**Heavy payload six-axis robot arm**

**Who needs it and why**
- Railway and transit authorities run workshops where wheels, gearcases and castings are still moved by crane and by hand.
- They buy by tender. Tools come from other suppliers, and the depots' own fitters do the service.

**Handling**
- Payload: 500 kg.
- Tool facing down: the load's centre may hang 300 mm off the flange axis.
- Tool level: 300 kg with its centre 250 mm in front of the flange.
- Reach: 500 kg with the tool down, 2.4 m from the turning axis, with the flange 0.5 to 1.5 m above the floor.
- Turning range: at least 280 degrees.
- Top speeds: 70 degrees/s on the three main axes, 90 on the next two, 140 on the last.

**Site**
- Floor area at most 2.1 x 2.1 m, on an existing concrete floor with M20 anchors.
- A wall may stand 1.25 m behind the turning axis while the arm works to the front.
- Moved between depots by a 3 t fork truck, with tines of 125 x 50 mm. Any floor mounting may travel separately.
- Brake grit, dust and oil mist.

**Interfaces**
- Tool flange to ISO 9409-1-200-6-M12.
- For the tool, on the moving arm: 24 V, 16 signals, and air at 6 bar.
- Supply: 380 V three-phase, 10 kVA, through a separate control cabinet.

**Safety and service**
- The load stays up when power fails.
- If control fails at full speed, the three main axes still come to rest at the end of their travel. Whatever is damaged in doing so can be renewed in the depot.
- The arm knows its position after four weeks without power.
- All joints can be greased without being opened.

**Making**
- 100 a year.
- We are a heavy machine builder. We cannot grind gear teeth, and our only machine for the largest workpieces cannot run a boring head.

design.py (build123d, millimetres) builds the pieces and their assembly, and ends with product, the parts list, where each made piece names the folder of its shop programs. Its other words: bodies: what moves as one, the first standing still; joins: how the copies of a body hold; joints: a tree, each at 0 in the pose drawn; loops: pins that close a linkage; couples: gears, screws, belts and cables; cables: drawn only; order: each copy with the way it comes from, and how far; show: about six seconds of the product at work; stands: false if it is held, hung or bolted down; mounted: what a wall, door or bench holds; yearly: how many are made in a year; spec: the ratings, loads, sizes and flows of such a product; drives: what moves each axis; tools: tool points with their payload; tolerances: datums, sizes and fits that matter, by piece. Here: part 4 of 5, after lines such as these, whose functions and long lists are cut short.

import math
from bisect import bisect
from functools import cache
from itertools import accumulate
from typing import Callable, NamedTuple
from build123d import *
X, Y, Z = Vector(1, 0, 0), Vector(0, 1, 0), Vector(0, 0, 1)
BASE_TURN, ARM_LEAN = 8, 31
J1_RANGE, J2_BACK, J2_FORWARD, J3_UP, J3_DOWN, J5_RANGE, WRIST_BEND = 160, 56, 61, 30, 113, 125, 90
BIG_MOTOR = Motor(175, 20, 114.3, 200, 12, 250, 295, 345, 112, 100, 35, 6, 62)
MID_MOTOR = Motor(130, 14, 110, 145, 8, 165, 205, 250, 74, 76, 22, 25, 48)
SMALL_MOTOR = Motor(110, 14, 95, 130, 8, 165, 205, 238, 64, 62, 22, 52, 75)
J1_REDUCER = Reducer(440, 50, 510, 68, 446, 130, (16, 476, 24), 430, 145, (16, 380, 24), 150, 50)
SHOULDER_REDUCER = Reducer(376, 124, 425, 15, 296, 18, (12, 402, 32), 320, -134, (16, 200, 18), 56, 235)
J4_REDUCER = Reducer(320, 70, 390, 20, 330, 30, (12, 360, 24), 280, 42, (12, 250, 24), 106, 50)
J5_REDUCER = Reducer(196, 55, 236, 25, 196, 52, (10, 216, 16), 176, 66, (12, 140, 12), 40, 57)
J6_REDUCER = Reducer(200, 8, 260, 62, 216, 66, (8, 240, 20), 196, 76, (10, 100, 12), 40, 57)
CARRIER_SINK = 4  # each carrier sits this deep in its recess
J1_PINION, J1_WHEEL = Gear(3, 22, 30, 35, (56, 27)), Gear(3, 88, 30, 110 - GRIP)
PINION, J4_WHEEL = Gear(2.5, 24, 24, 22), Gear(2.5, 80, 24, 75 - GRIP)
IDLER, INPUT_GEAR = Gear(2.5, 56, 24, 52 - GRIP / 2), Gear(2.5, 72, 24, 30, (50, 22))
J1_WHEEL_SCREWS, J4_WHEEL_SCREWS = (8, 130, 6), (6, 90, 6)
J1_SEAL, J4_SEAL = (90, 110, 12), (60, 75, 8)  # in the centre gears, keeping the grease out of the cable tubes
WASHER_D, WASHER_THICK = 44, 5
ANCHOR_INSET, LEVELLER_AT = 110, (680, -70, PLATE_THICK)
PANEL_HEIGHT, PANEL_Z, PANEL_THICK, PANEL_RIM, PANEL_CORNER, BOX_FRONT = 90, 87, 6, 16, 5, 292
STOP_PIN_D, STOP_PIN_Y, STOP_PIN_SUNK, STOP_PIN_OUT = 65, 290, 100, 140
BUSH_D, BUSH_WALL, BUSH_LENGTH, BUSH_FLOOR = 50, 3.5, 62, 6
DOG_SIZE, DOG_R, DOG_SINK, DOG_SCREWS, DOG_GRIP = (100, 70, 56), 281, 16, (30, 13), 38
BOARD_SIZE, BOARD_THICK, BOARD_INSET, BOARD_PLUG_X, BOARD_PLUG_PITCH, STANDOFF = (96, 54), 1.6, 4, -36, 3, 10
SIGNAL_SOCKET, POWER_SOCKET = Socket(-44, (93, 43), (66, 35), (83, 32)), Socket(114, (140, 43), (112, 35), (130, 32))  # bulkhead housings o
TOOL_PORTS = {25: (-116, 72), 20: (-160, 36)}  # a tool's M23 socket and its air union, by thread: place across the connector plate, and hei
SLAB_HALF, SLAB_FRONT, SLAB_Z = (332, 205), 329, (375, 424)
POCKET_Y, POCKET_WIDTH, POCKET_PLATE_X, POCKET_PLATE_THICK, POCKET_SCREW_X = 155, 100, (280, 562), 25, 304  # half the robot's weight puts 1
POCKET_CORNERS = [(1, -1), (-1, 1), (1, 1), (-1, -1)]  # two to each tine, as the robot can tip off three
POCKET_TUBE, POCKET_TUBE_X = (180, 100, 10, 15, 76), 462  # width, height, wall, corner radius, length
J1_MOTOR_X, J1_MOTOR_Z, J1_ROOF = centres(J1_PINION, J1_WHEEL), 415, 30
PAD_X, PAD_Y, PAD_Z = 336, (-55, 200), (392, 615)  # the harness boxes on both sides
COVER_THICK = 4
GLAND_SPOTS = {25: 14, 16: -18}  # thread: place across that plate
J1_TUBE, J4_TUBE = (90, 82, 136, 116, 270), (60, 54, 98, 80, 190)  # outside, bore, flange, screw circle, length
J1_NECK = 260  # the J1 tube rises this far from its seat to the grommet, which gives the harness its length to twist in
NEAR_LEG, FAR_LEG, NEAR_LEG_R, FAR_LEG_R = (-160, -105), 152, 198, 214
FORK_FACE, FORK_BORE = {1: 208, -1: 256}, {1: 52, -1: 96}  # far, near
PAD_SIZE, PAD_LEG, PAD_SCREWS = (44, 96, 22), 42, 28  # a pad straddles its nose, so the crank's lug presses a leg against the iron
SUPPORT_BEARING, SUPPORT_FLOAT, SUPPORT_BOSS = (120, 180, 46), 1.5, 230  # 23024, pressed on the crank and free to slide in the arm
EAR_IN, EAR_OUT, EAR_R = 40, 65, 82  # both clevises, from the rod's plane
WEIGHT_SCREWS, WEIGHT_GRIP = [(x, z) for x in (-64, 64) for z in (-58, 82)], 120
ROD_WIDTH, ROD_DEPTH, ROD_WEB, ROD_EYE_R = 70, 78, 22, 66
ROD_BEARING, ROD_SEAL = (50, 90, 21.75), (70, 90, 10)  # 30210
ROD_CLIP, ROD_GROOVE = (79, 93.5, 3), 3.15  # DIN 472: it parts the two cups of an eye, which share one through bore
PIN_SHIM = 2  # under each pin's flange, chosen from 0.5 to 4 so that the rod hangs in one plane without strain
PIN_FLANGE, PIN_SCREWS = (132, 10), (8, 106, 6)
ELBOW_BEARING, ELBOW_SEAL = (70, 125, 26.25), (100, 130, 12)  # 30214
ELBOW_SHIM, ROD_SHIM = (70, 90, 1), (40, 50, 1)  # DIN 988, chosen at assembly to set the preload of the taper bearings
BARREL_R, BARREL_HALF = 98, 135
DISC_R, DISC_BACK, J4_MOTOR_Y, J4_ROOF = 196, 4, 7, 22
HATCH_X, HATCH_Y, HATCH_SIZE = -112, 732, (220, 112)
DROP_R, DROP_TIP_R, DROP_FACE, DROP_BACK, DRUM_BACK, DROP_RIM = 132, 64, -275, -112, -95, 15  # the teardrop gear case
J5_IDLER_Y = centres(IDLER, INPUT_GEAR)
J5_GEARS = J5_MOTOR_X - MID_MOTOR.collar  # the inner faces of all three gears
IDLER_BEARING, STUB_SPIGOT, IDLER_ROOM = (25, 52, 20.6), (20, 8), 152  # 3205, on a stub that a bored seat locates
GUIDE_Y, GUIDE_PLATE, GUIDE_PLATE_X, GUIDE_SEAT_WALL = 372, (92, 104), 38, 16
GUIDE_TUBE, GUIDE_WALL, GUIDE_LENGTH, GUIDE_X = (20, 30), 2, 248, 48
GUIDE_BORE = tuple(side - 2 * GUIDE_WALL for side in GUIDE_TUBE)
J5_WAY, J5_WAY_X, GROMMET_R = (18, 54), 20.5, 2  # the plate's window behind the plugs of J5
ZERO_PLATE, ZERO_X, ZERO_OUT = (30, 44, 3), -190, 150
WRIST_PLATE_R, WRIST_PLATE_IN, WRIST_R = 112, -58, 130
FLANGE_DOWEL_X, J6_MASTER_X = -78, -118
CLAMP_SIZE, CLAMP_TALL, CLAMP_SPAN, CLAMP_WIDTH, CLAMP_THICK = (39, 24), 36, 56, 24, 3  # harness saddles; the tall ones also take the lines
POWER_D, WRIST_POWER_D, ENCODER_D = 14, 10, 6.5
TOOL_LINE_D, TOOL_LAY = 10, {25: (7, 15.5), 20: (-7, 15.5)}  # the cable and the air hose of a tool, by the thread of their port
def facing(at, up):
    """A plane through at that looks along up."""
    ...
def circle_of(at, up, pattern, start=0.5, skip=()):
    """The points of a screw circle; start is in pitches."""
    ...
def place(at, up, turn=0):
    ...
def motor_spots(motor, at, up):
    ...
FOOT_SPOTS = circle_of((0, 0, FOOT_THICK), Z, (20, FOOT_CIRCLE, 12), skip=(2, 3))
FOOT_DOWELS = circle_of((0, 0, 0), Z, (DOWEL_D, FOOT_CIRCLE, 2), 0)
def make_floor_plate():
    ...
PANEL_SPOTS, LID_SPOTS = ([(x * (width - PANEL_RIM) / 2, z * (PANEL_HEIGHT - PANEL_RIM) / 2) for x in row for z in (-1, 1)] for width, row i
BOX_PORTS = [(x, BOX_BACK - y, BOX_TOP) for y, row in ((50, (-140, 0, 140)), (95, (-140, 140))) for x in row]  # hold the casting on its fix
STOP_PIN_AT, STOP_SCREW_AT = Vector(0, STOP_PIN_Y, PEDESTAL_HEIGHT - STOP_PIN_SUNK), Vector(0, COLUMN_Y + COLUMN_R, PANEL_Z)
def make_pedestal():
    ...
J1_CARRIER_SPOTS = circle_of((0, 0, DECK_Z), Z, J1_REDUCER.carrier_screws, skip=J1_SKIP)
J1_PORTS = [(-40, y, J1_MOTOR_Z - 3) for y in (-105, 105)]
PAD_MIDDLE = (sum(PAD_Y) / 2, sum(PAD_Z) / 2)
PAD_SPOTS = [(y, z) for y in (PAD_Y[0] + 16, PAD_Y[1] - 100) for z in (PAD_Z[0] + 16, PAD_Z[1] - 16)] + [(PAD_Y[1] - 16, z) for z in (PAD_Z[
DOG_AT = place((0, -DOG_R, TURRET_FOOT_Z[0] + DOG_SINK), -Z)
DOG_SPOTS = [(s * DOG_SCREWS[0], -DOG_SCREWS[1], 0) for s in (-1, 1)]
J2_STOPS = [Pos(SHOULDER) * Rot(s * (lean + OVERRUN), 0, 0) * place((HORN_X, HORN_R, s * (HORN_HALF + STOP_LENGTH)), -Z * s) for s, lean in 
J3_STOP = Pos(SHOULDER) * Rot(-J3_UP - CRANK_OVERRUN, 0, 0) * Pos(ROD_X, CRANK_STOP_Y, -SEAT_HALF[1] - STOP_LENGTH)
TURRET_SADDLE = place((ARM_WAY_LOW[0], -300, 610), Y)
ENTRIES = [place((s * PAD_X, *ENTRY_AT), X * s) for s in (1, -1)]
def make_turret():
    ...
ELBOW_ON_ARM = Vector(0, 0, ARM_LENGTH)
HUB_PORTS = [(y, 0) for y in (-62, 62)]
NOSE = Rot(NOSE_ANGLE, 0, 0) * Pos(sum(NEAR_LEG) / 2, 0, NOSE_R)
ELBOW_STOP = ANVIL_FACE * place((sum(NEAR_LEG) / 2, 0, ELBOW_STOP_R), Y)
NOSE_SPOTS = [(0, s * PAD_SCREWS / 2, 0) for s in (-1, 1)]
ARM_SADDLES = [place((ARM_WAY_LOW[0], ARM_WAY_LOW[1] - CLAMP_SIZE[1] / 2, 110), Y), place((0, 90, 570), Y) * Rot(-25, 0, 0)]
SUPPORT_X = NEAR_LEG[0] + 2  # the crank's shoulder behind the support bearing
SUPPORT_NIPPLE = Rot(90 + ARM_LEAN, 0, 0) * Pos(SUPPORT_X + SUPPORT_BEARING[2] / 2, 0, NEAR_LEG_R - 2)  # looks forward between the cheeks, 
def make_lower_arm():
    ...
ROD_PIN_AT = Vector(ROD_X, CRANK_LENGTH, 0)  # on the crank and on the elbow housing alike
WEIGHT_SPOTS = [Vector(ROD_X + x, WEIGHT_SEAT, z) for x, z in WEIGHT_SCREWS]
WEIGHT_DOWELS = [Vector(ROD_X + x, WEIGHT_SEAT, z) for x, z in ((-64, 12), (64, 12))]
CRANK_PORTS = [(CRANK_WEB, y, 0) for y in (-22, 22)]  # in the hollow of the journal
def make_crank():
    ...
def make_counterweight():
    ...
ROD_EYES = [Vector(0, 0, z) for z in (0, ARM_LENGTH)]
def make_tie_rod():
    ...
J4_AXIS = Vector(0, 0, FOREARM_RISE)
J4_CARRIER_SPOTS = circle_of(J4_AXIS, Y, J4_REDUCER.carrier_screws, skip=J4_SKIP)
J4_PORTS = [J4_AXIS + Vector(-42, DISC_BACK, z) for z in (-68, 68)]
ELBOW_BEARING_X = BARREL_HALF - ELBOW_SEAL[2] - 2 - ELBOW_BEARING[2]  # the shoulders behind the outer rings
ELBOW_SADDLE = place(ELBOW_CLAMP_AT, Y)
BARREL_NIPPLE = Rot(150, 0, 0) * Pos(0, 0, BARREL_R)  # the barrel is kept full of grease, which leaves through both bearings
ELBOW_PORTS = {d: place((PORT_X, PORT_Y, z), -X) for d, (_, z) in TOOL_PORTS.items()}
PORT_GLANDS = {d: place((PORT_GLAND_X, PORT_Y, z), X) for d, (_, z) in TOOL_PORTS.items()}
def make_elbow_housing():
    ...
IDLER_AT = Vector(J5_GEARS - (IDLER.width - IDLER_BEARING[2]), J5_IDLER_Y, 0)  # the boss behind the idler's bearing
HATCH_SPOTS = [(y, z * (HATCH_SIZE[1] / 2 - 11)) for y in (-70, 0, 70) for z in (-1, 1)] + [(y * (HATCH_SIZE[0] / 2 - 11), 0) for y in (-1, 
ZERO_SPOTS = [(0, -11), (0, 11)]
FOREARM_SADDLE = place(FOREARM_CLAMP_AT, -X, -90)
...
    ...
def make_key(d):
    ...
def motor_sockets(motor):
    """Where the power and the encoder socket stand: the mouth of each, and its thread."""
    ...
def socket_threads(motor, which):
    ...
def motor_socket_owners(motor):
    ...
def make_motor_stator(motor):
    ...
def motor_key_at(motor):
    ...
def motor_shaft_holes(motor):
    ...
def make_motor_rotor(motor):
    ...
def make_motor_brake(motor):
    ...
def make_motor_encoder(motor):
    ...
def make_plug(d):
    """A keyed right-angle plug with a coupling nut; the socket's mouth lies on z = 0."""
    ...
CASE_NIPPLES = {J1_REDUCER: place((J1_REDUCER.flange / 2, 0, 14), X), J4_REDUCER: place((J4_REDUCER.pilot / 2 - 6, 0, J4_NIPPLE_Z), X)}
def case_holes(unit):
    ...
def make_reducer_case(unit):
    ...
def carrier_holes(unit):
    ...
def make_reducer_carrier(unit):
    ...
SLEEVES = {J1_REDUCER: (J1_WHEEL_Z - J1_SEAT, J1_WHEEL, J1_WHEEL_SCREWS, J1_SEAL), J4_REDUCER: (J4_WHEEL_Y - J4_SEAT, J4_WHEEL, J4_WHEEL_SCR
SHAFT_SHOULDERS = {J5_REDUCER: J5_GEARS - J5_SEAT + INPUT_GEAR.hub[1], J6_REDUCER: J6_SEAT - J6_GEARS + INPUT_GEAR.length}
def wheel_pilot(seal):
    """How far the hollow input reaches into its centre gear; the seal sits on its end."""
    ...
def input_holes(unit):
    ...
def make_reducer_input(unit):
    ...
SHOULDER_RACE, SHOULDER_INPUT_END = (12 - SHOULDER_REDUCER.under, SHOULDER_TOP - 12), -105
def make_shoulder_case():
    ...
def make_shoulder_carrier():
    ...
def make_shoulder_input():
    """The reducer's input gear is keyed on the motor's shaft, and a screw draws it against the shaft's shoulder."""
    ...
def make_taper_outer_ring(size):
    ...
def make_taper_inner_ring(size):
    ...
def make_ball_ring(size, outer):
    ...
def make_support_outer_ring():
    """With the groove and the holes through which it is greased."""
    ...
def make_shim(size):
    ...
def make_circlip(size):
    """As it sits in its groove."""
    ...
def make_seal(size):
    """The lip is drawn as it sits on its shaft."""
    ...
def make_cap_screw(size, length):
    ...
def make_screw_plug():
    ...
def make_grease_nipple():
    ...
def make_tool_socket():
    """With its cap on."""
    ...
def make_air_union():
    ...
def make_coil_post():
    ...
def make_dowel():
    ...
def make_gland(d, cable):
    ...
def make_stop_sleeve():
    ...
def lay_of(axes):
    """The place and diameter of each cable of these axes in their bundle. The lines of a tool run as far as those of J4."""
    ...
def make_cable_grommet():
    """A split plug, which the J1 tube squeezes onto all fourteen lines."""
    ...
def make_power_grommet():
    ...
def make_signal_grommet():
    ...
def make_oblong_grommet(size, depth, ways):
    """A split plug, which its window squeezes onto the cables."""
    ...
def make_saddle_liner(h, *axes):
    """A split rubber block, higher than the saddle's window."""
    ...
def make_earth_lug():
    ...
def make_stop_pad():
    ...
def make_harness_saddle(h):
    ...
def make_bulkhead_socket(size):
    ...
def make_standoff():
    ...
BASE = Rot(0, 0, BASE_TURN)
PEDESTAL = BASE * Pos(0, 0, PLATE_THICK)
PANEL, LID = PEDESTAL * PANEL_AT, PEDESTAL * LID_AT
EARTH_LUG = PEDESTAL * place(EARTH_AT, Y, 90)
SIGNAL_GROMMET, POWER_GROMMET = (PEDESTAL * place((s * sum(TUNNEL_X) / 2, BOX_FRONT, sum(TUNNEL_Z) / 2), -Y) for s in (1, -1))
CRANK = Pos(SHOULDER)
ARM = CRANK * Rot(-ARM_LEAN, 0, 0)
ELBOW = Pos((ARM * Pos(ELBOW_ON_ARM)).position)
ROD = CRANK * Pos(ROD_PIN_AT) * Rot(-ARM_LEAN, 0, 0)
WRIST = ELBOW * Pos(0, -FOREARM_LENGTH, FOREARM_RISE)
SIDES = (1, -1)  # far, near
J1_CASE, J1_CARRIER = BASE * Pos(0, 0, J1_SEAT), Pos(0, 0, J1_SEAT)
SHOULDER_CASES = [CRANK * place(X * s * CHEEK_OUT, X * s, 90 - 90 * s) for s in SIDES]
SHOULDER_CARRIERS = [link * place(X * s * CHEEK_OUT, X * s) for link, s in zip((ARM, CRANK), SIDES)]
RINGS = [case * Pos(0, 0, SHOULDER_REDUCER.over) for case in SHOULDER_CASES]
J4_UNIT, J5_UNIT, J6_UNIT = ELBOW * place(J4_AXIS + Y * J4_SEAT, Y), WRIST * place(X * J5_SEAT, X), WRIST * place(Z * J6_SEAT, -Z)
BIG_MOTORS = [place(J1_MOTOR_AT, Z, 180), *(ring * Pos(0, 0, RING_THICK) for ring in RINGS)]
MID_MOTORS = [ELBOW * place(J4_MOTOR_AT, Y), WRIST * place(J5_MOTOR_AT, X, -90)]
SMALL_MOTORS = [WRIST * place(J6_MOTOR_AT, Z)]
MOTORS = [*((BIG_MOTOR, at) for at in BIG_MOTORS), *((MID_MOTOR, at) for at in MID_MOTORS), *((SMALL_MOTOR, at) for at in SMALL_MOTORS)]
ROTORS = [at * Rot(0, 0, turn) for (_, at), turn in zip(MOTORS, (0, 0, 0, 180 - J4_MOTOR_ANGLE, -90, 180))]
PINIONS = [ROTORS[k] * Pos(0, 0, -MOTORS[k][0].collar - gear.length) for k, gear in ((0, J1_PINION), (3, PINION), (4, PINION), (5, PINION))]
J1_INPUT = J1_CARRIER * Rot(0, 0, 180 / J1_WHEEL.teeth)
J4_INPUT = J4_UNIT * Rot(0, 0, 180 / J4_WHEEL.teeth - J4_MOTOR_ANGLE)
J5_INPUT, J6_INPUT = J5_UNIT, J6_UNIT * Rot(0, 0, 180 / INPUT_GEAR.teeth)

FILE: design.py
J1_WHEEL_AT, J4_WHEEL_AT = J1_INPUT * Pos(0, 0, SLEEVES[J1_REDUCER][0]), J4_INPUT * Pos(0, 0, SLEEVES[J4_REDUCER][0])
INPUT_GEARS = [at * Pos(0, 0, SHAFT_SHOULDERS[unit] - INPUT_GEAR.length) for at, unit in ((J5_INPUT, J5_REDUCER), (J6_INPUT, J6_REDUCER))]
END_WASHERS = [at * Rot(180, 0, 0) for at in PINIONS + INPUT_GEARS]
IDLER_BEARING_AT = WRIST * place(IDLER_AT, -X)
IDLER_GEAR_AT = WRIST * place((J5_GEARS, J5_IDLER_Y, 0), -X, 180 / IDLER.teeth)
STUB_AT = IDLER_BEARING_AT * Pos(0, 0, IDLER_BEARING[2])
SUPPORT_AT = ARM * place(X * SUPPORT_X, X)
ELBOW_BEARINGS = [ELBOW * place(X * s * ELBOW_BEARING_X, X * s) for s in SIDES]
ELBOW_SEALS = [ELBOW * place(X * s * BARREL_HALF, -X * s) for s in SIDES]
TRUNNIONS = [ARM * place(ELBOW_ON_ARM + X * s * FORK_FACE[s], X * s) for s in SIDES]
ROD_BEARINGS = [ROD * place(eye + X * s * ROD_CLIP[2] / 2, X * s) for eye in ROD_EYES for s in SIDES]
ROD_CLIPS = [ROD * place(eye - X * ROD_CLIP[2] / 2, X) for eye in ROD_EYES]
ROD_SEALS = [ROD * place(eye + X * s * ROD_WIDTH / 2, -X * s) for eye in ROD_EYES for s in SIDES]
ROD_PINS = [link * place(ROD_PIN_AT - X * PIN_FACE, -X) for link in (CRANK, ELBOW)]
PIN_SHIMS = [at * Pos(0, 0, -PIN_SHIM) for at in ROD_PINS]
PIN_SLEEVES = [link * place(ROD_PIN_AT + X * EAR_OUT, X) for link in (CRANK, ELBOW)]
ELBOW_SHIMS = [at * Pos(0, 0, ELBOW_BEARING[2]) for at in ELBOW_BEARINGS]
ROD_SHIMS = [at * Pos(0, 0, -SLEEVE_END - ROD_SHIM[2]) for at in PIN_SLEEVES]
J1_TUBE_AT, J4_TUBE_AT = Pos(0, 0, J1_MOTOR_Z), ELBOW * place(J4_AXIS + Y * J4_MOTOR_Y, Y)
J1_GROMMET = J1_TUBE_AT * Pos(0, 0, J1_NECK)
HARNESS_COVERS = [place((x, *PAD_MIDDLE), X) for x in (PAD_X, -PAD_X - COVER_THICK)]
HATCH = WRIST * place((HATCH_X, HATCH_Y, 0), -X)
DROP_COVER = WRIST * place(X * DROP_FACE, -X)
ZERO_PLATES = [WRIST * place((ZERO_X, -ZERO_OUT, 0), -Y), WRIST * place((-WRIST_R - 4, 0, -188), -X, 90)]
TOOL = J6_UNIT * Pos(0, 0, J6_REDUCER.face - CARRIER_SINK)
STOP_BUSHES = [*J2_STOPS, J3_STOP, ARM * ELBOW_STOP]
POCKET_PLATES = [place((0, v * POCKET_Y, SLAB_Z[0]), -Z, 90 - 90 * u) for u, v in POCKET_CORNERS]
POCKET_LOOPS = [at * place((POCKET_TUBE_X, -POCKET_TUBE[4] / 2, POCKET_PLATE_THICK + POCKET_TUBE[1] / 2), Y) for at in POCKET_PLATES]
TALL_SADDLES, LOW_SADDLES = [TURRET_SADDLE, *(ARM * at for at in ARM_SADDLES), ELBOW * ELBOW_SADDLE], [WRIST * FOREARM_SADDLE, WRIST * WRIST_SADDLE]
SADDLES = TALL_SADDLES + LOW_SADDLES
GUIDE = WRIST * place(Y * GUIDE_Y, -Y)
GUIDE_TUBE_AT, J5_GROMMET = (GUIDE * Pos(x, 0, COVER_THICK) for x in (GUIDE_X, J5_WAY_X))
GUIDE_GROMMETS = [GUIDE * Pos(GUIDE_X, 0, 0) * Rot(0, 180, 0), GUIDE_TUBE_AT * Pos(0, 0, GUIDE_LENGTH)]
J5_WAYS = [(0, -mouth.origin.X, d) for (mouth, _), d in zip(motor_sockets(MID_MOTOR), (WRIST_POWER_D, ENCODER_D))]
TOOL_ENDS = {d: [PANEL * Pos(x, 0, PANEL_THICK), ELBOW * ELBOW_PORTS[d]] for d, (x, _) in TOOL_PORTS.items()}
SOCKETS = {socket: PANEL * Pos(socket.x, 0, PANEL_THICK) for socket in (SIGNAL_SOCKET, POWER_SOCKET)}
BOARD_BACK = LID * Rot(0, 180, 0)
BOARD = BOARD_BACK * Pos(0, 0, STANDOFF)
GLANDS = {d: [at * Pos(x, 0, PANEL_THICK) for at in ENTRIES] for d, x in GLAND_SPOTS.items()}
POWER_PLUGS = [at * motor_sockets(motor)[0][0].location for motor, at in MOTORS]
ENCODER_PLUGS = [at * motor_sockets(motor)[1][0].location * Rot(0, 0, turn) for (motor, at), turn in zip(MOTORS, (90, -90, 90, 0, 0, 0))]
GREASE_PLUGS = {"Turret": [place(p, Z) for p in J1_PORTS], "Lower arm": [ARM * place((FAR_LEG, y, z), -X) for y, z in HUB_PORTS], "Crank": [CRANK * place(p, X) for p in CRANK_PORTS],
                "Elbow housing": [ELBOW * place(p, Y) for p in J4_PORTS], "Forearm": [WRIST * facing(h.points[0], h.up).location for h in FOREARM_PORTS], "Wrist body": [WRIST * place(p, Z) for p in J6_PORTS]}
NIPPLES = {"J1": J1_CASE * CASE_NIPPLES[J1_REDUCER], "J2": RINGS[0] * RING_NIPPLE, "J3": RINGS[1] * RING_NIPPLE, "J4": J4_UNIT * CASE_NIPPLES[J4_REDUCER], "J5": J5_UNIT * Pos(0, 0, J5_REDUCER.face),
           "J6": J6_UNIT * Pos(0, 0, J6_REDUCER.face), "barrel": ELBOW * BARREL_NIPPLE, **{f"pin {k}": at * Pos(0, 0, PIN_FLANGE[1]) for k, at in enumerate(ROD_PINS)}, "support": ARM * SUPPORT_NIPPLE}


class Screws(NamedTuple):
    size: int
    length: int
    places: list


def heads(frame, points, up=Z, lift=0):
    return [frame * place(Vector(p) + up * lift, up) for p in points]


def case_screws(unit, length, *frames, skip=()):
    return Screws(unit.case_screws[0], length, [at for frame in frames for at in heads(frame, circle_of(Z * unit.thick, Z, unit.case_screws, skip=skip))])


def motor_screws(motor, length, frames):
    return Screws(motor.screw, length, [at for frame in frames for at in heads(frame, motor_spots(motor, Z * motor.flange, Z))])


def on_each(frames, points, lift=0):
    return [at for frame in frames for at in heads(frame, points, Z, lift)]


SCREWS = {
    "Foot screw": Screws(20, 70, heads(PEDESTAL, FOOT_SPOTS)),
    "J1 case screw": case_screws(J1_REDUCER, 90, J1_CASE),
    "J1 gear screw": Screws(8, 30, on_each([J1_WHEEL_AT], wheel_holes(J1_WHEEL_SCREWS)[0].points)),
    "J1 carrier screw": Screws(16, 70, heads(Pos(), J1_CARRIER_SPOTS)),
    "Tube screw, thread lock": Screws(5, 16, on_each([J1_TUBE_AT], tube_holes(J1_TUBE)[0].points) + on_each([J4_TUBE_AT], tube_holes(J4_TUBE)[0].points)),
    "Big motor screw": motor_screws(BIG_MOTOR, 35, BIG_MOTORS),
    "Shoulder case screw": case_screws(SHOULDER_REDUCER, 35, *SHOULDER_CASES),
    "Ring screw": Screws(12, 30, on_each(RINGS, RING_HOLES[0].points)),
    "Shoulder carrier screw": Screws(16, 130, on_each(SHOULDER_CARRIERS, carrier_holes(SHOULDER_REDUCER)[0].points)),
    "Weight screw": Screws(20, 150, heads(CRANK, WEIGHT_SPOTS, Y, WEIGHT_GRIP)),
    "Pin screw": Screws(8, 30, on_each(ROD_PINS, PIN_HOLES[0].points)),
    "Sleeve screw": Screws(16, 40, PIN_SLEEVES),
    "Trunnion screw": Screws(10, 30, on_each(TRUNNIONS, TRUNNION_HOLES[0].points)),
    "J4 gear screw": Screws(6, 25, on_each([J4_WHEEL_AT], wheel_holes(J4_WHEEL_SCREWS)[0].points)),
    "J4 case screw": case_screws(J4_REDUCER, 40, J4_UNIT),
    "J4 carrier screw": Screws(12, 80, heads(ELBOW, J4_CARRIER_SPOTS, Y)),
    "Wrist motor screw": Screws(8, 25, motor_screws(MID_MOTOR, 25, MID_MOTORS).places + motor_screws(SMALL_MOTOR, 25, SMALL_MOTORS).places),
    "End screw, thread lock": Screws(8, 20, [at * Pos(0, 0, WASHER_THICK) for at in END_WASHERS]),
    "Draw screw, thread lock": Screws(8, 90, [at for case in SHOULDER_CASES for at in heads(case, [Z * SHOULDER_INPUT_END], -Z)]),
    "Idler screw": Screws(10, 50, [STUB_AT * Pos(0, 0, STUB_HEAD)]),
    "J5 case screw": case_screws(J5_REDUCER, 45, J5_UNIT),
    "J5 carrier screw": Screws(12, 45, heads(WRIST, J5_CARRIER_SPOTS, X)),
    "J6 case screw": case_screws(J6_REDUCER, 80, J6_UNIT, skip=J6_SKIP),
    "Flange screw": Screws(10, 25, on_each([TOOL], FLANGE_SPOTS)),

    "Teardrop screw": Screws(5, 16, on_each([DROP_COVER], DROP_COVER_SEATS[0].points)),
    "Hatch screw": Screws(5, 12, on_each([HATCH], HATCH_SPOTS, COVER_THICK)),
    "Guide screw": Screws(5, 12, on_each([GUIDE], GUIDE_SPOTS, COVER_THICK)),
    "Zero plate screw": Screws(5, 10, on_each(ZERO_PLATES, ZERO_SPOTS, ZERO_PLATE[2])),
    "Harness cover screw": Screws(6, 12, [at for s in SIDES for at in heads(Pos(), [(s * PAD_X, y, z) for y, z in PAD_SPOTS], X * s, COVER_THICK)]),
    "Panel screw": Screws(5, 16, on_each([PANEL], PANEL_SPOTS, PANEL_THICK)),
    "Lid screw": Screws(5, 16, on_each([LID], LID_SPOTS, PANEL_THICK)),
    "Socket screw": Screws(4, 10, [at for socket, frame in SOCKETS.items() for at in on_each([frame], corner_spots(0, socket.holes), 4)]),
    "Earth screw": Screws(6, 10, [EARTH_LUG * Pos(0, 0, 1)]),
    "Board screw": Screws(3, 6, on_each([BOARD], BOARD_SPOTS, BOARD_THICK)),
    "Stop screw": Screws(10, 20, [at * Pos(0, 0, BUSH_FLOOR) for at in STOP_BUSHES]),
    "Stop pin screw": Screws(10, 30, heads(PEDESTAL, [(0, STOP_PIN_Y + STOP_PIN_R, PANEL_Z)], Y, 30)),
    "Dog screw": Screws(16, 65, on_each([DOG_AT], DOG_SPOTS, DOG_GRIP)),
    "Gland plate screw": Screws(6, 16, on_each(ENTRIES, ENTRY_HOLES[0].points)),
    "Levelling screw": Screws(20, 40, heads(BASE, [LEVELLER_AT])),
    "Pocket screw": Screws(16, 50, on_each(POCKET_PLATES, POCKET_HOLES[0].points)),
    "Pad screw": Screws(8, 25, on_each([ARM * NOSE], NOSE_SPOTS, PAD_SIZE[2] - 10)),
    "Saddle screw, thread lock": Screws(6, 12, on_each(SADDLES, [(s * CLAMP_SPAN / 2, 0) for s in SIDES], CLAMP_THICK))}


def copies(piece, places):
    return [at * piece for at in places]


def screws(name):
    size, length, places = SCREWS[name]
    return copies(make_cap_screw(size, length), places)


def key_places(d):
    on_motors = [at * Pos(0, 0, motor_key_at(motor)) for (motor, _), at in zip(MOTORS, ROTORS) if motor.shaft == d]
    return on_motors or [at * Pos(0, 0, INPUT_GEAR.length / 2 + 0.5) for at in INPUT_GEARS]


if __name__ == "__main__":
    assembly = Compound(children=[
        BASE * make_floor_plate(),  # Floor plate-1
        PEDESTAL * make_pedestal(),  # Pedestal-1
        Pos() * make_turret(),  # Turret-1
        *copies(make_shoulder_ring(), RINGS),  # Shoulder ring
        ARM * make_lower_arm(),  # Lower arm-1
        CRANK * make_crank(),  # Crank-1
        CRANK * make_counterweight(),  # Counterweight-1
        ROD * make_tie_rod(),  # Tie rod-1
        ELBOW * make_elbow_housing(),  # Elbow housing-1
        WRIST * make_forearm(),  # Forearm-1
        WRIST * make_wrist_body(),  # Wrist body-1
        TOOL * make_tool_flange(),  # Tool flange-1
        TRUNNIONS[0] * make_far_trunnion(),  # Far trunnion-1
        TRUNNIONS[1] * make_near_trunnion(),  # Near trunnion-1
        *copies(make_rod_pin(), ROD_PINS),  # Rod pin
        *copies(make_pin_sleeve(), PIN_SLEEVES),  # Pin sleeve
        *copies(make_pin_shim(), PIN_SHIMS),  # Pin shim
        STUB_AT * make_idler_stub(),  # Idler stub-1
        *copies(make_end_washer(), END_WASHERS),  # End washer
        *copies(make_stop_bush(), STOP_BUSHES),  # Stop bush
        PEDESTAL * Pos(STOP_PIN_AT) * make_stop_pin(),  # Stop pin-1
        DOG_AT * make_stop_dog(),  # Stop dog-1
        J1_TUBE_AT * make_j1_cable_tube(),  # J1 cable tube-1
        J4_TUBE_AT * make_j4_cable_tube(),  # J4 cable tube-1
        PINIONS[0] * make_j1_pinion(),  # J1 pinion-1
        *copies(make_wrist_pinion(), PINIONS[1:]),  # Wrist pinion
        J1_WHEEL_AT * make_j1_centre_gear(),  # J1 centre gear-1
        J4_WHEEL_AT * make_j4_centre_gear(),  # J4 centre gear-1
        IDLER_GEAR_AT * make_idler_gear(),  # Idler gear-1
        *copies(make_input_gear(), INPUT_GEARS),  # Input gear
        *copies(make_harness_cover(), HARNESS_COVERS),  # Harness cover
        *copies(make_gland_plate(), ENTRIES),  # Gland plate
        HATCH * make_forearm_cover(),  # Forearm cover-1
        GUIDE * make_guide_plate(),  # Guide plate-1
        GUIDE_TUBE_AT * make_guide_tube(),  # Guide tube-1
        DROP_COVER * make_teardrop_gasket(),  # Teardrop gasket-1
        DROP_COVER * make_teardrop_cover(),  # Teardrop cover-1
        *copies(make_fork_pocket_plate(), POCKET_PLATES),  # Fork pocket plate
        *copies(make_fork_pocket_loop(), POCKET_LOOPS),  # Fork pocket loop
        *copies(make_zero_plate(), ZERO_PLATES),  # Zero plate
        PANEL * make_connector_plate(),  # Connector plate-1
        LID * make_battery_lid(),  # Battery lid-1
        BOARD * make_battery_board(),  # Battery board-1
        *copies(make_motor_stator(BIG_MOTOR), BIG_MOTORS),  # Big motor stator
        *copies(make_motor_rotor(BIG_MOTOR), ROTORS[:3]),  # Big motor rotor
        *copies(make_motor_brake(BIG_MOTOR), BIG_MOTORS),  # Big motor brake
        *copies(make_motor_encoder(BIG_MOTOR), BIG_MOTORS),  # Big motor encoder
        *copies(make_motor_stator(MID_MOTOR), MID_MOTORS),  # Mid motor stator
        *copies(make_motor_rotor(MID_MOTOR), ROTORS[3:5]),  # Mid motor rotor
        *copies(make_motor_brake(MID_MOTOR), MID_MOTORS),  # Mid motor brake
        *copies(make_motor_encoder(MID_MOTOR), MID_MOTORS),  # Mid motor encoder
        SMALL_MOTORS[0] * make_motor_stator(SMALL_MOTOR),  # Small motor stator-1
        ROTORS[5] * make_motor_rotor(SMALL_MOTOR),  # Small motor rotor-1
        SMALL_MOTORS[0] * make_motor_brake(SMALL_MOTOR),  # Small motor brake-1
        SMALL_MOTORS[0] * make_motor_encoder(SMALL_MOTOR),  # Small motor encoder-1
        J1_CASE * make_reducer_case(J1_REDUCER),  # J1 reducer case-1
        J1_CARRIER * make_reducer_carrier(J1_REDUCER),  # J1 reducer carrier-1
        J1_INPUT * make_reducer_input(J1_REDUCER),  # J1 reducer input-1
        *copies(make_shoulder_case(), SHOULDER_CASES),  # Shoulder reducer case
        *copies(make_shoulder_carrier(), SHOULDER_CARRIERS),  # Shoulder reducer carrier
        *copies(make_shoulder_input(), SHOULDER_CASES),  # Shoulder reducer input
        J4_UNIT * make_reducer_case(J4_REDUCER),  # J4 reducer case-1
        J4_UNIT * make_reducer_carrier(J4_REDUCER),  # J4 reducer carrier-1
        J4_INPUT * make_reducer_input(J4_REDUCER),  # J4 reducer input-1
        J5_UNIT * make_reducer_case(J5_REDUCER),  # J5 reducer case-1
        J5_UNIT * make_reducer_carrier(J5_REDUCER),  # J5 reducer carrier-1
        J5_INPUT * make_reducer_input(J5_REDUCER),  # J5 reducer input-1
        J6_UNIT * make_reducer_case(J6_REDUCER),  # J6 reducer case-1
        J6_UNIT * make_reducer_carrier(J6_REDUCER),  # J6 reducer carrier-1
        J6_INPUT * make_reducer_input(J6_REDUCER),  # J6 reducer input-1
        SUPPORT_AT * make_support_outer_ring(),  # Support bearing outer ring-1
        SUPPORT_AT * make_ball_ring(SUPPORT_BEARING, False),  # Support bearing inner ring-1
        IDLER_BEARING_AT * make_ball_ring(IDLER_BEARING, True),  # Idler bearing outer ring-1
        IDLER_BEARING_AT * make_ball_ring(IDLER_BEARING, False),  # Idler bearing inner ring-1
        *copies(make_taper_outer_ring(ELBOW_BEARING), ELBOW_BEARINGS),  # Elbow bearing outer ring
        *copies(make_taper_inner_ring(ELBOW_BEARING), ELBOW_BEARINGS),  # Elbow bearing inner ring
        *copies(make_taper_outer_ring(ROD_BEARING), ROD_BEARINGS),  # Rod bearing outer ring
        *copies(make_taper_inner_ring(ROD_BEARING), ROD_BEARINGS),  # Rod bearing inner ring
        *copies(make_seal(ELBOW_SEAL), ELBOW_SEALS),  # Elbow seal
        *copies(make_seal(ROD_SEAL), ROD_SEALS),  # Rod seal
        J1_WHEEL_AT * Pos(0, 0, wheel_pilot(J1_SEAL)) * make_seal(J1_SEAL),  # J1 seal-1
        J4_WHEEL_AT * Pos(0, 0, wheel_pilot(J4_SEAL)) * make_seal(J4_SEAL),  # J4 seal-1
        *copies(make_circlip(ROD_CLIP), ROD_CLIPS),  # Rod circlip
        *copies(make_shim(ELBOW_SHIM), ELBOW_SHIMS),  # Elbow shim
        *copies(make_shim(ROD_SHIM), ROD_SHIMS),  # Rod shim
        *copies(make_key(BIG_MOTOR.shaft), key_places(BIG_MOTOR.shaft)),  # Big motor key
        *copies(make_key(MID_MOTOR.shaft), key_places(MID_MOTOR.shaft)),  # Wrist motor key
        *copies(make_key(INPUT_GEAR.bore), key_places(INPUT_GEAR.bore)),  # Input key
        *copies(make_plug(28), POWER_PLUGS[:3]),  # Big power plug
        *copies(make_plug(17), POWER_PLUGS[3:]),  # Wrist power plug
        *copies(make_plug(17), ENCODER_PLUGS),  # Encoder plug
        *copies(make_gland(25, POWER_D + 0.2), GLANDS[25]),  # Power gland
        *copies(make_gland(16, ENCODER_D + 0.2), GLANDS[16]),  # Encoder gland
        J1_GROMMET * make_cable_grommet(),  # Cable grommet-1
        POWER_GROMMET * make_power_grommet(),  # Power grommet-1
        SIGNAL_GROMMET * make_signal_grommet(),  # Signal grommet-1
        SOCKETS[SIGNAL_SOCKET] * make_bulkhead_socket(SIGNAL_SOCKET),  # Signal socket-1
        SOCKETS[POWER_SOCKET] * make_bulkhead_socket(POWER_SOCKET),  # Power socket-1
        EARTH_LUG * make_earth_lug(),  # Earth lug-1
        *copies(make_standoff(), on_each([BOARD_BACK], BOARD_SPOTS)),  # Standoff
        *copies(make_harness_saddle(CLAMP_TALL), TALL_SADDLES),  # Arm saddle
        *copies(make_harness_saddle(CLAMP_SIZE[1]), LOW_SADDLES),  # Harness saddle
        *copies(make_saddle_liner(CLAMP_TALL, 4, 5, 6), TALL_SADDLES),  # Arm liner
        LOW_SADDLES[0] * make_saddle_liner(CLAMP_SIZE[1], 5, 6),  # Forearm liner-1
        LOW_SADDLES[1] * make_saddle_liner(CLAMP_SIZE[1], 6),  # Wrist liner-1
        *copies(make_oblong_grommet(GUIDE_BORE, 12, lay_of([6])), GUIDE_GROMMETS),  # Guide grommet
        J5_GROMMET * make_oblong_grommet(J5_WAY, 8, J5_WAYS),  # J5 grommet-1
        *copies(make_coil_post(), heads(WRIST, POST_SPOTS, X)),  # Coil post
        *copies(make_grease_nipple(), NIPPLES.values()),  # Grease nipple
        *copies(make_tool_socket(), TOOL_ENDS[25]),  # Tool socket
        *copies(make_air_union(), TOOL_ENDS[20]),  # Air union
        *copies(make_gland(20, TOOL_LINE_D + 0.2), [ELBOW * at for at in PORT_GLANDS.values()]),  # Tool gland
        *copies(make_screw_plug(), [at for places in GREASE_PLUGS.values() for at in places]),  # Grease plug
        *copies(make_screw_plug(), heads(PEDESTAL, BOX_PORTS)),  # Blanking plug
        *copies(make_dowel(), heads(CRANK, WEIGHT_DOWELS, Y)),  # Weight dowel
        *copies(make_dowel(), heads(PEDESTAL, FOOT_DOWELS)),  # Foot dowel
        TOOL * Pos(FLANGE_DOWEL_X, 0, CARRIER_SINK) * make_dowel(),  # Flange dowel-1
        *copies(make_stop_sleeve(), STOP_BUSHES),  # Stop sleeve
        ARM * NOSE * make_stop_pad(),  # Stop pad-1
        *screws("Foot screw"),  # Foot screw
        *screws("J1 case screw"),  # J1 case screw
        *screws("J1 gear screw"),  # J1 gear screw
        *screws("J1 carrier screw"),  # J1 carrier screw
        *screws("Tube screw, thread lock"),  # Tube screw, thread lock
        *screws("Big motor screw"),  # Big motor screw
        *screws("Shoulder case screw"),  # Shoulder case screw
        *screws("Ring screw"),  # Ring screw
        *screws("Shoulder carrier screw"),  # Shoulder carrier screw
        *screws("Weight screw"),  # Weight screw
        *screws("Pin screw"),  # Pin screw
        *screws("Sleeve screw"),  # Sleeve screw
        *screws("Trunnion screw"),  # Trunnion screw
        *screws("J4 gear screw"),  # J4 gear screw
        *screws("J4 case screw"),  # J4 case screw
        *screws("J4 carrier screw"),  # J4 carrier screw
        *screws("Wrist motor screw"),  # Wrist motor screw
        *screws("End screw, thread lock"),  # End screw, thread lock
        *screws("Draw screw, thread lock"),  # Draw screw, thread lock
        *screws("Idler screw"),  # Idler screw
        *screws("J5 case screw"),  # J5 case screw
        *screws("J5 carrier screw"),  # J5 carrier screw
        *screws("J6 case screw"),  # J6 case screw
        *screws("Flange screw"),  # Flange screw
        *screws("Teardrop screw"),  # Teardrop screw
        *screws("Hatch screw"),  # Hatch screw
        *screws("Guide screw"),  # Guide screw
        *screws("Zero plate screw"),  # Zero plate screw
        *screws("Harness cover screw"),  # Harness cover screw
        *screws("Panel screw"),  # Panel screw
        *screws("Lid screw"),  # Lid screw
        *screws("Socket screw"),  # Socket screw
        *screws("Earth screw"),  # Earth screw
        *screws("Board screw"),  # Board screw
        *screws("Stop screw"),  # Stop screw
        *screws("Stop pin screw"),  # Stop pin screw
        *screws("Dog screw"),  # Dog screw
        *screws("Gland plate screw"),  # Gland plate screw
        *screws("Levelling screw"),  # Levelling screw
        *screws("Pocket screw"),  # Pocket screw
        *screws("Pad screw"),  # Pad screw
        *screws("Saddle screw, thread lock"),  # Saddle screw, thread lock
    ])


# ================================================================ The product
def some(name, *numbers):
    return [f"{name}-{n}" for n in numbers]


def share(name, k=0, of=1):
    """The k-th of so many equal shares of a set of screws."""
    count = len(SCREWS[name].places) // of
    return some(name, *range(k * count + 1, (k + 1) * count + 1))


def plugs_of(casting):
    first = 2 * list(GREASE_PLUGS).index(casting) + 1
    return some("Grease plug", first, first + 1)


def made(name, material, finish, **more):
    return {name: {"folder": name.lower().replace(" ", "_"), "material": material, "finish": finish, **more}}


def bought(name, sold_as, finish, grams=None, material="steel", threads=()):
    return {name: {"bought": sold_as, "finish": finish, "material": material, **({"grams": grams} if grams else {}), **({"threads": threads} if threads else {})}}


def motor_pieces(name, motor, sold_as, finish, grams):
    owners = motor_socket_owners(motor)
    threads = {"rotor": female_threads(motor_shaft_holes(motor)), **{part: socket_threads(motor, which) for part, which in owners.items()}}
    finishes = {"stator": finish, "rotor": "steel", "brake": BLACK, "encoder": BLACK}
    return {k: v for part, g in zip(finishes, grams) for k, v in bought(f"{name} {part}", sold_as, finishes[part], g, threads=threads[part]).items()}


def reducer_pieces(name, unit, sold_as, grams):
    threads = {"case": female_threads(case_holes(unit)), "carrier": female_threads(carrier_holes(unit)), "input": female_threads(input_holes(unit))}
    return {k: v for part, g in zip(threads, grams) for k, v in bought(f"{name} {part}", sold_as, "steel" if part == "input" else "blackened steel", g, threads=threads[part]).items()}


def bearing_pieces(name, sold_as, grams):
    return {**bought(f"{name} outer ring", sold_as, "steel", grams[0]), **bought(f"{name} inner ring", sold_as, "steel", grams[1])}


def plug_thread(d):
    return [thread(False, d, 1, (0, 0, -12), (0, 0, 0))]


ORANGE, BLACK, GRAPHITE = "#b5651f paint", "#151517 paint", "#2c2e30 paint"
IRON, ALLOY, SHEET = "ductile iron", "alloy steel 42CrMo4", "mild steel S235"
# Such gears are case-hardened and their teeth ground. No machine here grinds teeth, so they are hobbed last, in steel that is sold hardened and tempered to 300 HB.
# Their flanks carry 360 MPa at rated torque and 570 at peak, and bear 750 for good
GEAR_STEEL = ALLOY
PIECES = {
    **made("Floor plate", SHEET, GRAPHITE), **made("Pedestal", IRON, BLACK), **made("Turret", IRON, ORANGE), **made("Shoulder ring", "steel C45", "blackened steel"), **made("Lower arm", IRON, ORANGE),
    **made("Counterweight", "cast steel", ORANGE),  # such weights are grey iron, which this foundry pours to 60 thick only
    **made("Crank", IRON, ORANGE), **made("Tie rod", IRON, GRAPHITE), **made("Elbow housing", IRON, ORANGE), **made("Forearm", IRON, ORANGE),
    **made("Wrist body", IRON, ORANGE), **made("Tool flange", ALLOY, "blackened steel"), **made("Far trunnion", ALLOY, "#55585a paint"), **made("Near trunnion", ALLOY, "#55585a paint"),
    **made("Rod pin", ALLOY, ORANGE), **made("Pin sleeve", ALLOY, "blackened steel"), **made("Idler stub", ALLOY, "steel"), **made("End washer", "steel C45", "steel"),
    **made("J1 cable tube", "steel C45", "blackened steel"), **made("J4 cable tube", "steel C45", "blackened steel"),
    **made("J1 pinion", GEAR_STEEL, "steel"), **made("Wrist pinion", GEAR_STEEL, "steel"), **made("J1 centre gear", GEAR_STEEL, "steel"), **made("J4 centre gear", GEAR_STEEL, "steel"),
    **made("Idler gear", GEAR_STEEL, "steel"), **made("Input gear", GEAR_STEEL, "steel"),
    **made("Harness cover", SHEET, ORANGE), **made("Forearm cover", SHEET, ORANGE), **made("Teardrop gasket", "rubber NBR", "black rubber"), **made("Teardrop cover", "aluminium 6061-T6", "#232526 paint"),
    **made("Zero plate", "stainless steel 304", "stainless steel"), **made("Connector plate", SHEET, BLACK), **made("Battery board", "FR4", "green"),
    **made("Fork pocket plate", "structural steel S355", BLACK), **made("Fork pocket loop", SHEET, BLACK), **made("Battery lid", SHEET, BLACK), **made("Gland plate", SHEET, ORANGE),
    **made("Pin shim", "stainless steel 304", "stainless steel"), **made("Guide plate", SHEET, BLACK), **made("Guide tube", SHEET, BLACK),
    **made("Stop bush", SHEET, "blackened steel"), **made("Stop dog", "steel C45", "blackened steel"), **made("Stop pin", SHEET, "blackened steel"),
    **motor_pieces("Big motor", BIG_MOTOR, "AC servo motor, 175 frame, 380 V 7.5 kW, 48 N m, 3200 rpm at most, with 24 V brake of 60 N m, absolute encoder and thermal protector", "#1b1a3e paint", (25000, 14500, 6500, 900)),
    **motor_pieces("Mid motor", MID_MOTOR, "AC servo motor, 130 frame, 380 V 3 kW, 15 N m, 3000 rpm at most, with 24 V brake of 20 N m, absolute encoder and thermal protector", BLACK, (8600, 5000, 2900, 400)),
    **motor_pieces("Small motor", SMALL_MOTOR, "AC servo motor, 110 frame, 380 V 1.8 kW, 6 N m, 5000 rpm at most, with 24 V brake of 8 N m, absolute encoder and thermal protector", BLACK, (5200, 3300, 1600, 300)),
    **reducer_pieces("J1 reducer", J1_REDUCER, "hollow cycloidal reducer with main bearings, size 500, 50:1, 4900 N m", (42000, 112000, 8000)),
    **reducer_pieces("Shoulder reducer", SHOULDER_REDUCER, "cycloidal reducer with main bearings, size 900, 235:1, 9000 N m", (33000, 68000, 2200)),
    **reducer_pieces("J4 reducer", J4_REDUCER, "hollow cycloidal reducer with main bearings, size 260, 50:1, 2550 N m, 12700 N m of tilt", (19000, 38000, 4500)),
    **reducer_pieces("J5 reducer", J5_REDUCER, "cycloidal reducer with main bearings, size 200, 57:1, 1960 N m", (6500, 19500, 1400)),
    **reducer_pieces("J6 reducer", J6_REDUCER, "cycloidal reducer with main bearings, size 100, 57:1, 1000 N m", (10000, 17000, 900)),
    **bearing_pieces("Support bearing", "sealed spherical roller bearing 23024 C4, 120 x 180 x 46, with a groove and grease holes in its outer ring", (2800, 1300)), **bearing_pieces("Idler bearing", "double row angular contact ball bearing 3205, 25 x 52 x 20.6", (130, 55)),
    **bearing_pieces("Elbow bearing", "taper roller bearing 30214, 70 x 125 x 26.25", (450, 850)), **bearing_pieces("Rod bearing", "taper roller bearing 30210, 50 x 90 x 21.75", (190, 360)),
    **bought("Elbow seal", "shaft seal NBR 100 x 130 x 12", "black rubber", 90, "rubber NBR"), **bought("Rod seal", "shaft seal NBR 70 x 90 x 10", "black rubber", 40, "rubber NBR"),
    **bought("J1 seal", "shaft seal NBR 90 x 110 x 12", "black rubber", 80, "rubber NBR"), **bought("J4 seal", "shaft seal NBR 60 x 75 x 8", "black rubber", 25, "rubber NBR"),
    **bought("Elbow shim", "shim ring DIN 988 70 x 90 x 1", "steel"), **bought("Rod shim", "shim ring DIN 988 40 x 50 x 1", "steel"),
    **bought("Rod circlip", "bore circlip DIN 472 90 x 3, groove 93.5 x 3.15", "blackened steel", material="spring steel"),
    **bought("Big motor key", "parallel key DIN 6885 A 10 x 8 x 50", "steel"), **bought("Wrist motor key", "parallel key DIN 6885 A 6 x 6 x 20", "steel"), **bought("Input key", "parallel key DIN 6885 A 8 x 7 x 40", "steel"),
    **bought("Big power plug", "keyed right-angle motor plug, 4 poles 630 V 44 A and 2 for the brake, IP67", BLACK, 220, "zinc", plug_thread(28)),
    **bought("Wrist power plug", "keyed right-angle motor plug M17, 4 poles 630 V 20 A and 2 for the brake, IP67", BLACK, 70, "zinc", plug_thread(17)),
    **bought("Encoder plug", "keyed right-angle signal plug M17, 12 poles, IP67", BLACK, 65, "zinc", plug_thread(17)),
    **bought("Power gland", "cable gland M25 x 1.5, IP68", "black plastic", 22, "PA6", [thread(True, 25, 1.5, (0, 0, 0), (0, 0, -9))]),
    **bought("Encoder gland", "cable gland M16 x 1.5, IP68", "black plastic", 9, "PA6", [thread(True, 16, 1.5, (0, 0, 0), (0, 0, -9))]),
    **bought("Cable grommet", "split cable grommet EPDM for an 82 mm bore, 14 ways", "black rubber", 110, "rubber EPDM"),
    **bought("Power grommet", "split cable grommet EPDM 94 x 63, 6 ways", "black rubber", 170, "rubber EPDM"), **bought("Signal grommet", "split cable grommet EPDM 94 x 63, 8 ways", "black rubber", 180, "rubber EPDM"),
    **bought("Signal socket", "heavy-duty bulkhead connector, size 10 B, with one crimp insert of 42 poles, 250 V 10 A, and a grip frame with shield clamps", "grey paint", 280, "aluminium"),
    **bought("Power socket", "heavy-duty bulkhead connector, size 24 B, with six crimp modules of 3 + 4 poles, 690 V 40 A, earth contact and a grip frame", "grey paint", 520, "aluminium"),
    **bought("Earth lug", "crimp ring terminal M6, 4 to 6 mm2", "tinned copper", 3, "copper"),
    **bought("Standoff", "hexagon standoff M3 x 10, male and female", "brass", 2, "brass", [thread(True, 3, 0.5, (0, 0, 0), (0, 0, -6)), thread(False, 3, 0.5, (0, 0, STANDOFF), (0, 0, STANDOFF - 7))]),
    **bought("Arm saddle", "saddle clamp for a cable bundle, 39 x 36", "zinc steel", 78), **bought("Harness saddle", "saddle clamp for a flat cable bundle, 39 x 24", "zinc steel", 65),
    **{k: v for name, high, ways in (("Arm", 37, 8), ("Forearm", 25, 4), ("Wrist", 25, 2)) for k, v in bought(f"{name} liner", f"split clamp insert EPDM 39 x {high}, {ways} ways", "black rubber", 25, "rubber EPDM").items()},
    **bought("Guide grommet", "split cable grommet EPDM 16 x 26, 2 ways", "black rubber", 7, "rubber EPDM"), **bought("J5 grommet", "split cable grommet EPDM 18 x 54, 2 ways", "black rubber", 14, "rubber EPDM"),

    **bought("Coil post", "shoulder screw ISO 7379 10 x 100, M8", "blackened steel", threads=[thread(True, 8, 1.25, (0, 0, 0), (0, 0, -13))]),
    **bought("Grease nipple", "grease nipple DIN 71412 A M10 x 1", "zinc steel", threads=[thread(True, 10, 1, (0, 0, 0), (0, 0, -5.5))]),
    **bought("Tool socket", "keyed bulkhead socket M23 with cap, 19 poles 63 V 8 A, crimp insert, thread M25 x 1.5, IP67", "nickel", 70, "brass", [thread(True, 25, 1.5, (0, 0, 0), (0, 0, -10))]),
    **bought("Air union", "push-in bulkhead union, 10 mm hose to G3/8, thread M20 x 1.5, 10 bar", "nickel", 60, "brass", [thread(True, 20, 1.5, (0, 0, 0), (0, 0, -12))]),
    **bought("Tool gland", "cable gland M20 x 1.5, IP68", "black plastic", 14, "PA6", [thread(True, 20, 1.5, (0, 0, 0), (0, 0, -9))]),
    **bought("Grease plug", "screw plug DIN 906 M10 x 1", "zinc steel", threads=[thread(True, 10, 1, (0, 0, 0), (0, 0, -8))]),
    **bought("Blanking plug", "screw plug DIN 906 M10 x 1", "blackened steel", threads=[thread(True, 10, 1, (0, 0, 0), (0, 0, -8))]),
    **{k: v for name in ("Weight", "Foot", "Flange") for k, v in bought(f"{name} dowel", "hardened dowel pin ISO 8734 12 x 32", "steel").items()},
    **bought("Stop sleeve", "polyurethane end cap 56 x 20 for a 50 mm tube", "black rubber", 25, "rubber"),
    **bought("Stop pad", "polyurethane saddle buffer 96 x 44 x 64 with a steel core", "black rubber", 280, "rubber"),  # its screws bear on the core
    # The screws of reducers, flange, pins, trunnions, dog, foot and weight are tightened to 37 N m (M8), 73 (M10), 128 (M12), 318 (M16) and 490 (M20).
    # At a friction of 0.15 a shoulder carrier then holds 27900 N m against its peak of 22500, and that of J5 6900 against 4900.
    **{name: {"bought": f"ISO4762 M{screws_.size}x{screws_.length} 12.9", "finish": "blackened steel"} for name, screws_ in SCREWS.items()}}

MOTOR_NAMES = [("Big motor", 1), ("Big motor", 2), ("Big motor", 3), ("Mid motor", 1), ("Mid motor", 2), ("Small motor", 1)]
ROTOR = {axis: f"{name} rotor-{n}" for axis, (name, n) in enumerate(MOTOR_NAMES, 1)}
MOTOR_CASE = {axis: [f"{name} {part}-{n}" for part in ("stator", "brake", "encoder")] for axis, (name, n) in enumerate(MOTOR_NAMES, 1)}
MOTOR_KEY = {axis: f"Big motor key-{axis}" if axis < 4 else f"Wrist motor key-{axis - 3}" for axis in ROTOR}
MOTOR_PLUGS = {axis: [f"Big power plug-{axis}" if axis < 4 else f"Wrist power plug-{axis - 3}", f"Encoder plug-{axis}"] for axis in ROTOR}
MOTOR_SCREWS = {axis: share("Big motor screw" if axis < 4 else "Wrist motor screw", (axis - 1) % 3, 3) for axis in ROTOR}
MOTOR_PINION = {1: "J1 pinion-1", 2: "Shoulder reducer input-1", 3: "Shoulder reducer input-2", 4: "Wrist pinion-1", 5: "Wrist pinion-2", 6: "Wrist pinion-3"}
SHAFT_END = {shaft: [f"End washer-{n}", f"End screw, thread lock-{n}"] for n, shaft in enumerate((1, 4, 5, 6, "J5 input", "J6 input"), 1)}
SHAFT_END |= {axis: [f"Draw screw, thread lock-{axis - 1}"] for axis in (2, 3)}


def motor_on_link(*axes):
    return [copy for axis in axes for copy in MOTOR_CASE[axis] + MOTOR_PLUGS[axis] + MOTOR_SCREWS[axis]]


def nipple(name):
    return f"Grease nipple-{list(NIPPLES).index(name) + 1}"


def rod_pivot(k):
    return [f"Rod pin-{k + 1}", f"Pin shim-{k + 1}", f"Pin sleeve-{k + 1}", f"Rod shim-{k + 1}", f"Sleeve screw-{k + 1}", nipple(f"pin {k}"), *share("Pin screw", k, 2), *some("Rod bearing inner ring", 2 * k + 1, 2 * k + 2)]


def stop_of(k):
    return [f"Stop {part}-{k + 1}" for part in ("bush", "screw", "sleeve")]


LINERS = [*some("Arm liner", 1, 2, 3, 4), "Forearm liner-1", "Wrist liner-1"]
SADDLE_COPIES = [*some("Arm saddle", 1, 2, 3, 4), *some("Harness saddle", 1, 2)]


def saddle_of(k):
    return [LINERS[k], SADDLE_COPIES[k], *share("Saddle screw, thread lock", k, len(SADDLES))]


POCKETS = range(1, len(POCKET_CORNERS) + 1)
BODIES = {
    "base": ["Floor plate-1", "Pedestal-1", "J1 reducer case-1"],
    "turret": ["Turret-1", "J1 reducer carrier-1", "J1 cable tube-1", "Cable grommet-1", "Stop dog-1", *share("Dog screw"), *stop_of(0), *stop_of(1), *stop_of(2), *saddle_of(0), nipple("J2"), nipple("J3"),
               *share("J1 carrier screw"), *share("Tube screw, thread lock", 0, 2), *share("Ring screw"), *share("Shoulder case screw"), *share("Harness cover screw"), *share("Gland plate screw"), *share("Pocket screw"),
               *motor_on_link(1, 2, 3), *plugs_of("Turret"), *some("Fork pocket plate", *POCKETS), *some("Fork pocket loop", *POCKETS),
               *(c for name in ("Shoulder ring", "Shoulder reducer case", "Harness cover", "Gland plate", "Power gland", "Encoder gland") for c in some(name, 1, 2))],
    "lower arm": ["Lower arm-1", nipple("support"), "Shoulder reducer carrier-1", "Support bearing outer ring-1", "Far trunnion-1", "Near trunnion-1", "Stop pad-1", *stop_of(3), *share("Shoulder carrier screw", 0, 2), *share("Trunnion screw"),
                  *share("Pad screw"), *some("Elbow bearing inner ring", 1, 2), *some("Elbow shim", 1, 2), *plugs_of("Lower arm"), *saddle_of(1), *saddle_of(2)],
    "crank": ["Crank-1", "Counterweight-1", "Shoulder reducer carrier-2", "Support bearing inner ring-1", *share("Shoulder carrier screw", 1, 2), *share("Weight screw"), *some("Weight dowel", 1, 2), *rod_pivot(0), *plugs_of("Crank")],
    "tie rod": ["Tie rod-1", *some("Rod circlip", 1, 2), *some("Rod bearing outer ring", 1, 2, 3, 4), *some("Rod seal", 1, 2, 3, 4)],
    "elbow": ["Elbow housing-1", "J4 reducer carrier-1", "J4 cable tube-1", "Tool socket-2", "Air union-2", *some("Tool gland", 1, 2), nipple("barrel"), *saddle_of(3), *some("Elbow bearing outer ring", 1, 2), *some("Elbow seal", 1, 2), *rod_pivot(1),
              *share("J4 carrier screw"), *share("Tube screw, thread lock", 1, 2), *motor_on_link(4), *plugs_of("Elbow housing")],
    "forearm": ["Forearm-1", "J4 reducer case-1", "J5 reducer case-1", "Forearm cover-1", "Teardrop gasket-1", "Teardrop cover-1", "Zero plate-1", "Idler stub-1", "Idler screw-1", "Idler bearing inner ring-1", nipple("J4"),
                "Guide plate-1", "Guide tube-1", "J5 grommet-1", *some("Guide grommet", 1, 2), *share("Guide screw"),
                *saddle_of(4), *share("J4 case screw"), *share("J5 case screw"), *share("Hatch screw"), *share("Teardrop screw"), *share("Zero plate screw", 0, 2), *motor_on_link(5), *plugs_of("Forearm")],
    "wrist": ["Wrist body-1", "J5 reducer carrier-1", "J6 reducer case-1", "Zero plate-2", nipple("J5"), *saddle_of(5), *some("Coil post", 1, 2, 3, 4), *share("J5 carrier screw"), *share("J6 case screw"), *share("Zero plate screw", 1, 2),
              *motor_on_link(6), *plugs_of("Wrist body")],
    "flange": ["Tool flange-1", "J6 reducer carrier-1", "Flange dowel-1", nipple("J6"), *share("Flange screw")],
    **{f"J{axis} rotor": [ROTOR[axis], MOTOR_KEY[axis], MOTOR_PINION[axis], *SHAFT_END[axis]] for axis in ROTOR},
    **{f"J{axis} input": [f"J{axis} reducer input-1", f"J{axis} centre gear-1", f"J{axis} seal-1", *share(f"J{axis} gear screw")] for axis in (1, 4)},
    **{f"J{axis} input": [f"J{axis} reducer input-1", f"Input gear-{axis - 4}", f"Input key-{axis - 4}", *SHAFT_END[f"J{axis} input"]] for axis in (5, 6)},
    "J5 idler": ["Idler gear-1", "Idler bearing outer ring-1"]}

PRESSED = [("Support bearing inner ring-1", "Crank-1"), ("Idler bearing outer ring-1", "Idler gear-1"), ("Idler bearing inner ring-1", "Idler stub-1"),
           *((c, "Crank-1") for c in some("Weight dowel", 1, 2)), *((c, "Floor plate-1") for c in some("Foot dowel", 1, 2)),
           ("J5 grommet-1", "Guide plate-1"), *((c, "Guide tube-1") for c in some("Guide grommet", 1, 2)),
           ("Flange dowel-1", "J6 reducer carrier-1"), ("Power grommet-1", "Pedestal-1"), ("Signal grommet-1", "Pedestal-1"),
           ("J1 seal-1", "J1 centre gear-1"), ("J4 seal-1", "J4 centre gear-1"), *((f"Stop sleeve-{k + 1}", f"Stop bush-{k + 1}") for k in range(len(STOP_BUSHES))), ("Cable grommet-1", "J1 cable tube-1"),
           *((c, "Elbow housing-1") for name in ("Elbow bearing outer ring", "Elbow seal") for c in some(name, 1, 2)), *((c, "Tie rod-1") for name in ("Rod bearing outer ring", "Rod seal") for c in some(name, 1, 2, 3, 4))]


def xyz(vector):
    return [round(c, 4) + 0.0 for c in Vector(vector)]


def hinge(name, on, moves, at, axis, **more):
    return {"name": name, "type": "hinge", "on": on, "moves": moves, "at": xyz(at.position), "axis": xyz(axis), **more}


CARRIED_ON = {1: "turret", 2: "turret", 3: "turret", 4: "elbow", 5: "forearm", 6: "wrist"}
MOTOR_AXIS = {1: Z, 2: X, 3: X, 4: Y, 5: X, 6: Z}
JOINTS = [
    hinge("J1", "base", "turret", J1_CARRIER, Z, range=[BASE_TURN - J1_RANGE, BASE_TURN + J1_RANGE]),
    hinge("J2", "turret", "lower arm", CRANK, X, range=[ARM_LEAN - J2_BACK, ARM_LEAN + J2_FORWARD]),
    hinge("J3", "turret", "crank", CRANK, X, range=[-J3_UP, J3_DOWN], after={"J2": 76}),
    hinge("elbow pivot", "lower arm", "elbow", ELBOW, X), hinge("rod pivot", "crank", "tie rod", ROD, X),
    hinge("J4", "elbow", "forearm", J4_UNIT, Y, range=[-360, 360]),
    hinge("J5", "forearm", "wrist", WRIST, X, range=[-WRIST_BEND - J5_RANGE, J5_RANGE - WRIST_BEND]),
    hinge("J6", "wrist", "flange", J6_UNIT, Z, range=[-360, 360]),
    *(hinge(f"J{axis} rotor", CARRIED_ON[axis], f"J{axis} rotor", at, MOTOR_AXIS[axis]) for axis, at in enumerate(ROTORS, 1)),
    *(hinge(f"J{axis} input", CARRIED_ON[axis], f"J{axis} input", at, MOTOR_AXIS[axis]) for axis, at in ((1, J1_INPUT), (4, J4_INPUT), (5, J5_INPUT), (6, J6_INPUT))),
    hinge("J5 idler", "forearm", "J5 idler", IDLER_GEAR_AT, X)]


def reduction(follows, drive, ratio, name, n=1, output="carrier"):
    return {"follows": follows, "drive": drive, "ratio": ratio, "between": [f"{name} input-{n}", f"{name} {output}-{n}"], "unit": True}


def mesh(follows, small, drive, large, *between):
    return {"follows": follows, "drive": drive, "ratio": -large.teeth / small.teeth, "between": list(between)}


COUPLES = [
    reduction("J1 input", "J1", -J1_REDUCER.ratio, "J1 reducer"), mesh("J1 rotor", J1_PINION, "J1 input", J1_WHEEL, "J1 pinion-1", "J1 centre gear-1"),
    reduction("J2 rotor", "J2", -SHOULDER_REDUCER.ratio, "Shoulder reducer", 1), reduction("J3 rotor", "J3", -SHOULDER_REDUCER.ratio, "Shoulder reducer", 2),
    reduction("J4 input", "J4", J4_REDUCER.ratio, "J4 reducer", 1, "case"), mesh("J4 rotor", PINION, "J4 input", J4_WHEEL, "Wrist pinion-1", "J4 centre gear-1"),
    reduction("J5 input", "J5", J5_REDUCER.ratio, "J5 reducer"), mesh("J5 idler", IDLER, "J5 input", INPUT_GEAR, "Idler gear-1", "Input gear-1"), mesh("J5 rotor", PINION, "J5 idler", IDLER, "Wrist pinion-2", "Idler gear-1"),
    reduction("J6 input", "J6", J6_REDUCER.ratio, "J6 reducer"), mesh("J6 rotor", PINION, "J6 input", INPUT_GEAR, "Wrist pinion-3", "Input gear-2")]
# N m and degrees a second. The torque is what reducer and motor both bear steadily, and they bear 2.5 times as much in starting and stopping.
# Top speed and rated torque do not come together: the big motors give 48 N m up to 1500 rpm, which is 38 degrees a second on J2 and J3, and 7.5 kW beyond, by field weakening.
# At full reach with 500 kg on the flange, J2 carries just under 9000 N m, J3 6650 (8100 with the load's centre 300 out), and J4 and J5 1650.
# Load diagram: with the flange down, 500 kg may hang 370 off its axis. With the hand level, it takes 500 kg to 60 from the flange, 360 kg to 200 and 300 kg to 300.
# The controller sets the ramps of J2 and J3 by the load, so that the tilt on the J4 reducer stays under 12700 N m.
RATINGS = {1: (4900, 80), 2: (9000, 80), 3: (9000, 80), 4: (1960, 100), 5: (1960, 100), 6: (823, 160)}
DRIVES = [{"joint": f"J{axis}", "by": [MOTOR_CASE[axis][0], ROTOR[axis]], "rated": rated, "peak": 2.5 * rated, "speed": speed, "brake": True} for axis, (rated, speed) in RATINGS.items()]


# ---------------------------------------------------------------- The harness
def way(body, frame, *stations):
    """Stations (point, heading) of a cable's way, given in a link's own coordinates. A third entry says how the bundle lies across."""
    return [(body, (frame * Pos(point)).position, *(Plane(frame).from_local_coords(Vector(v).normalized()) - frame.position for v in ways)) for point, *ways in stations]
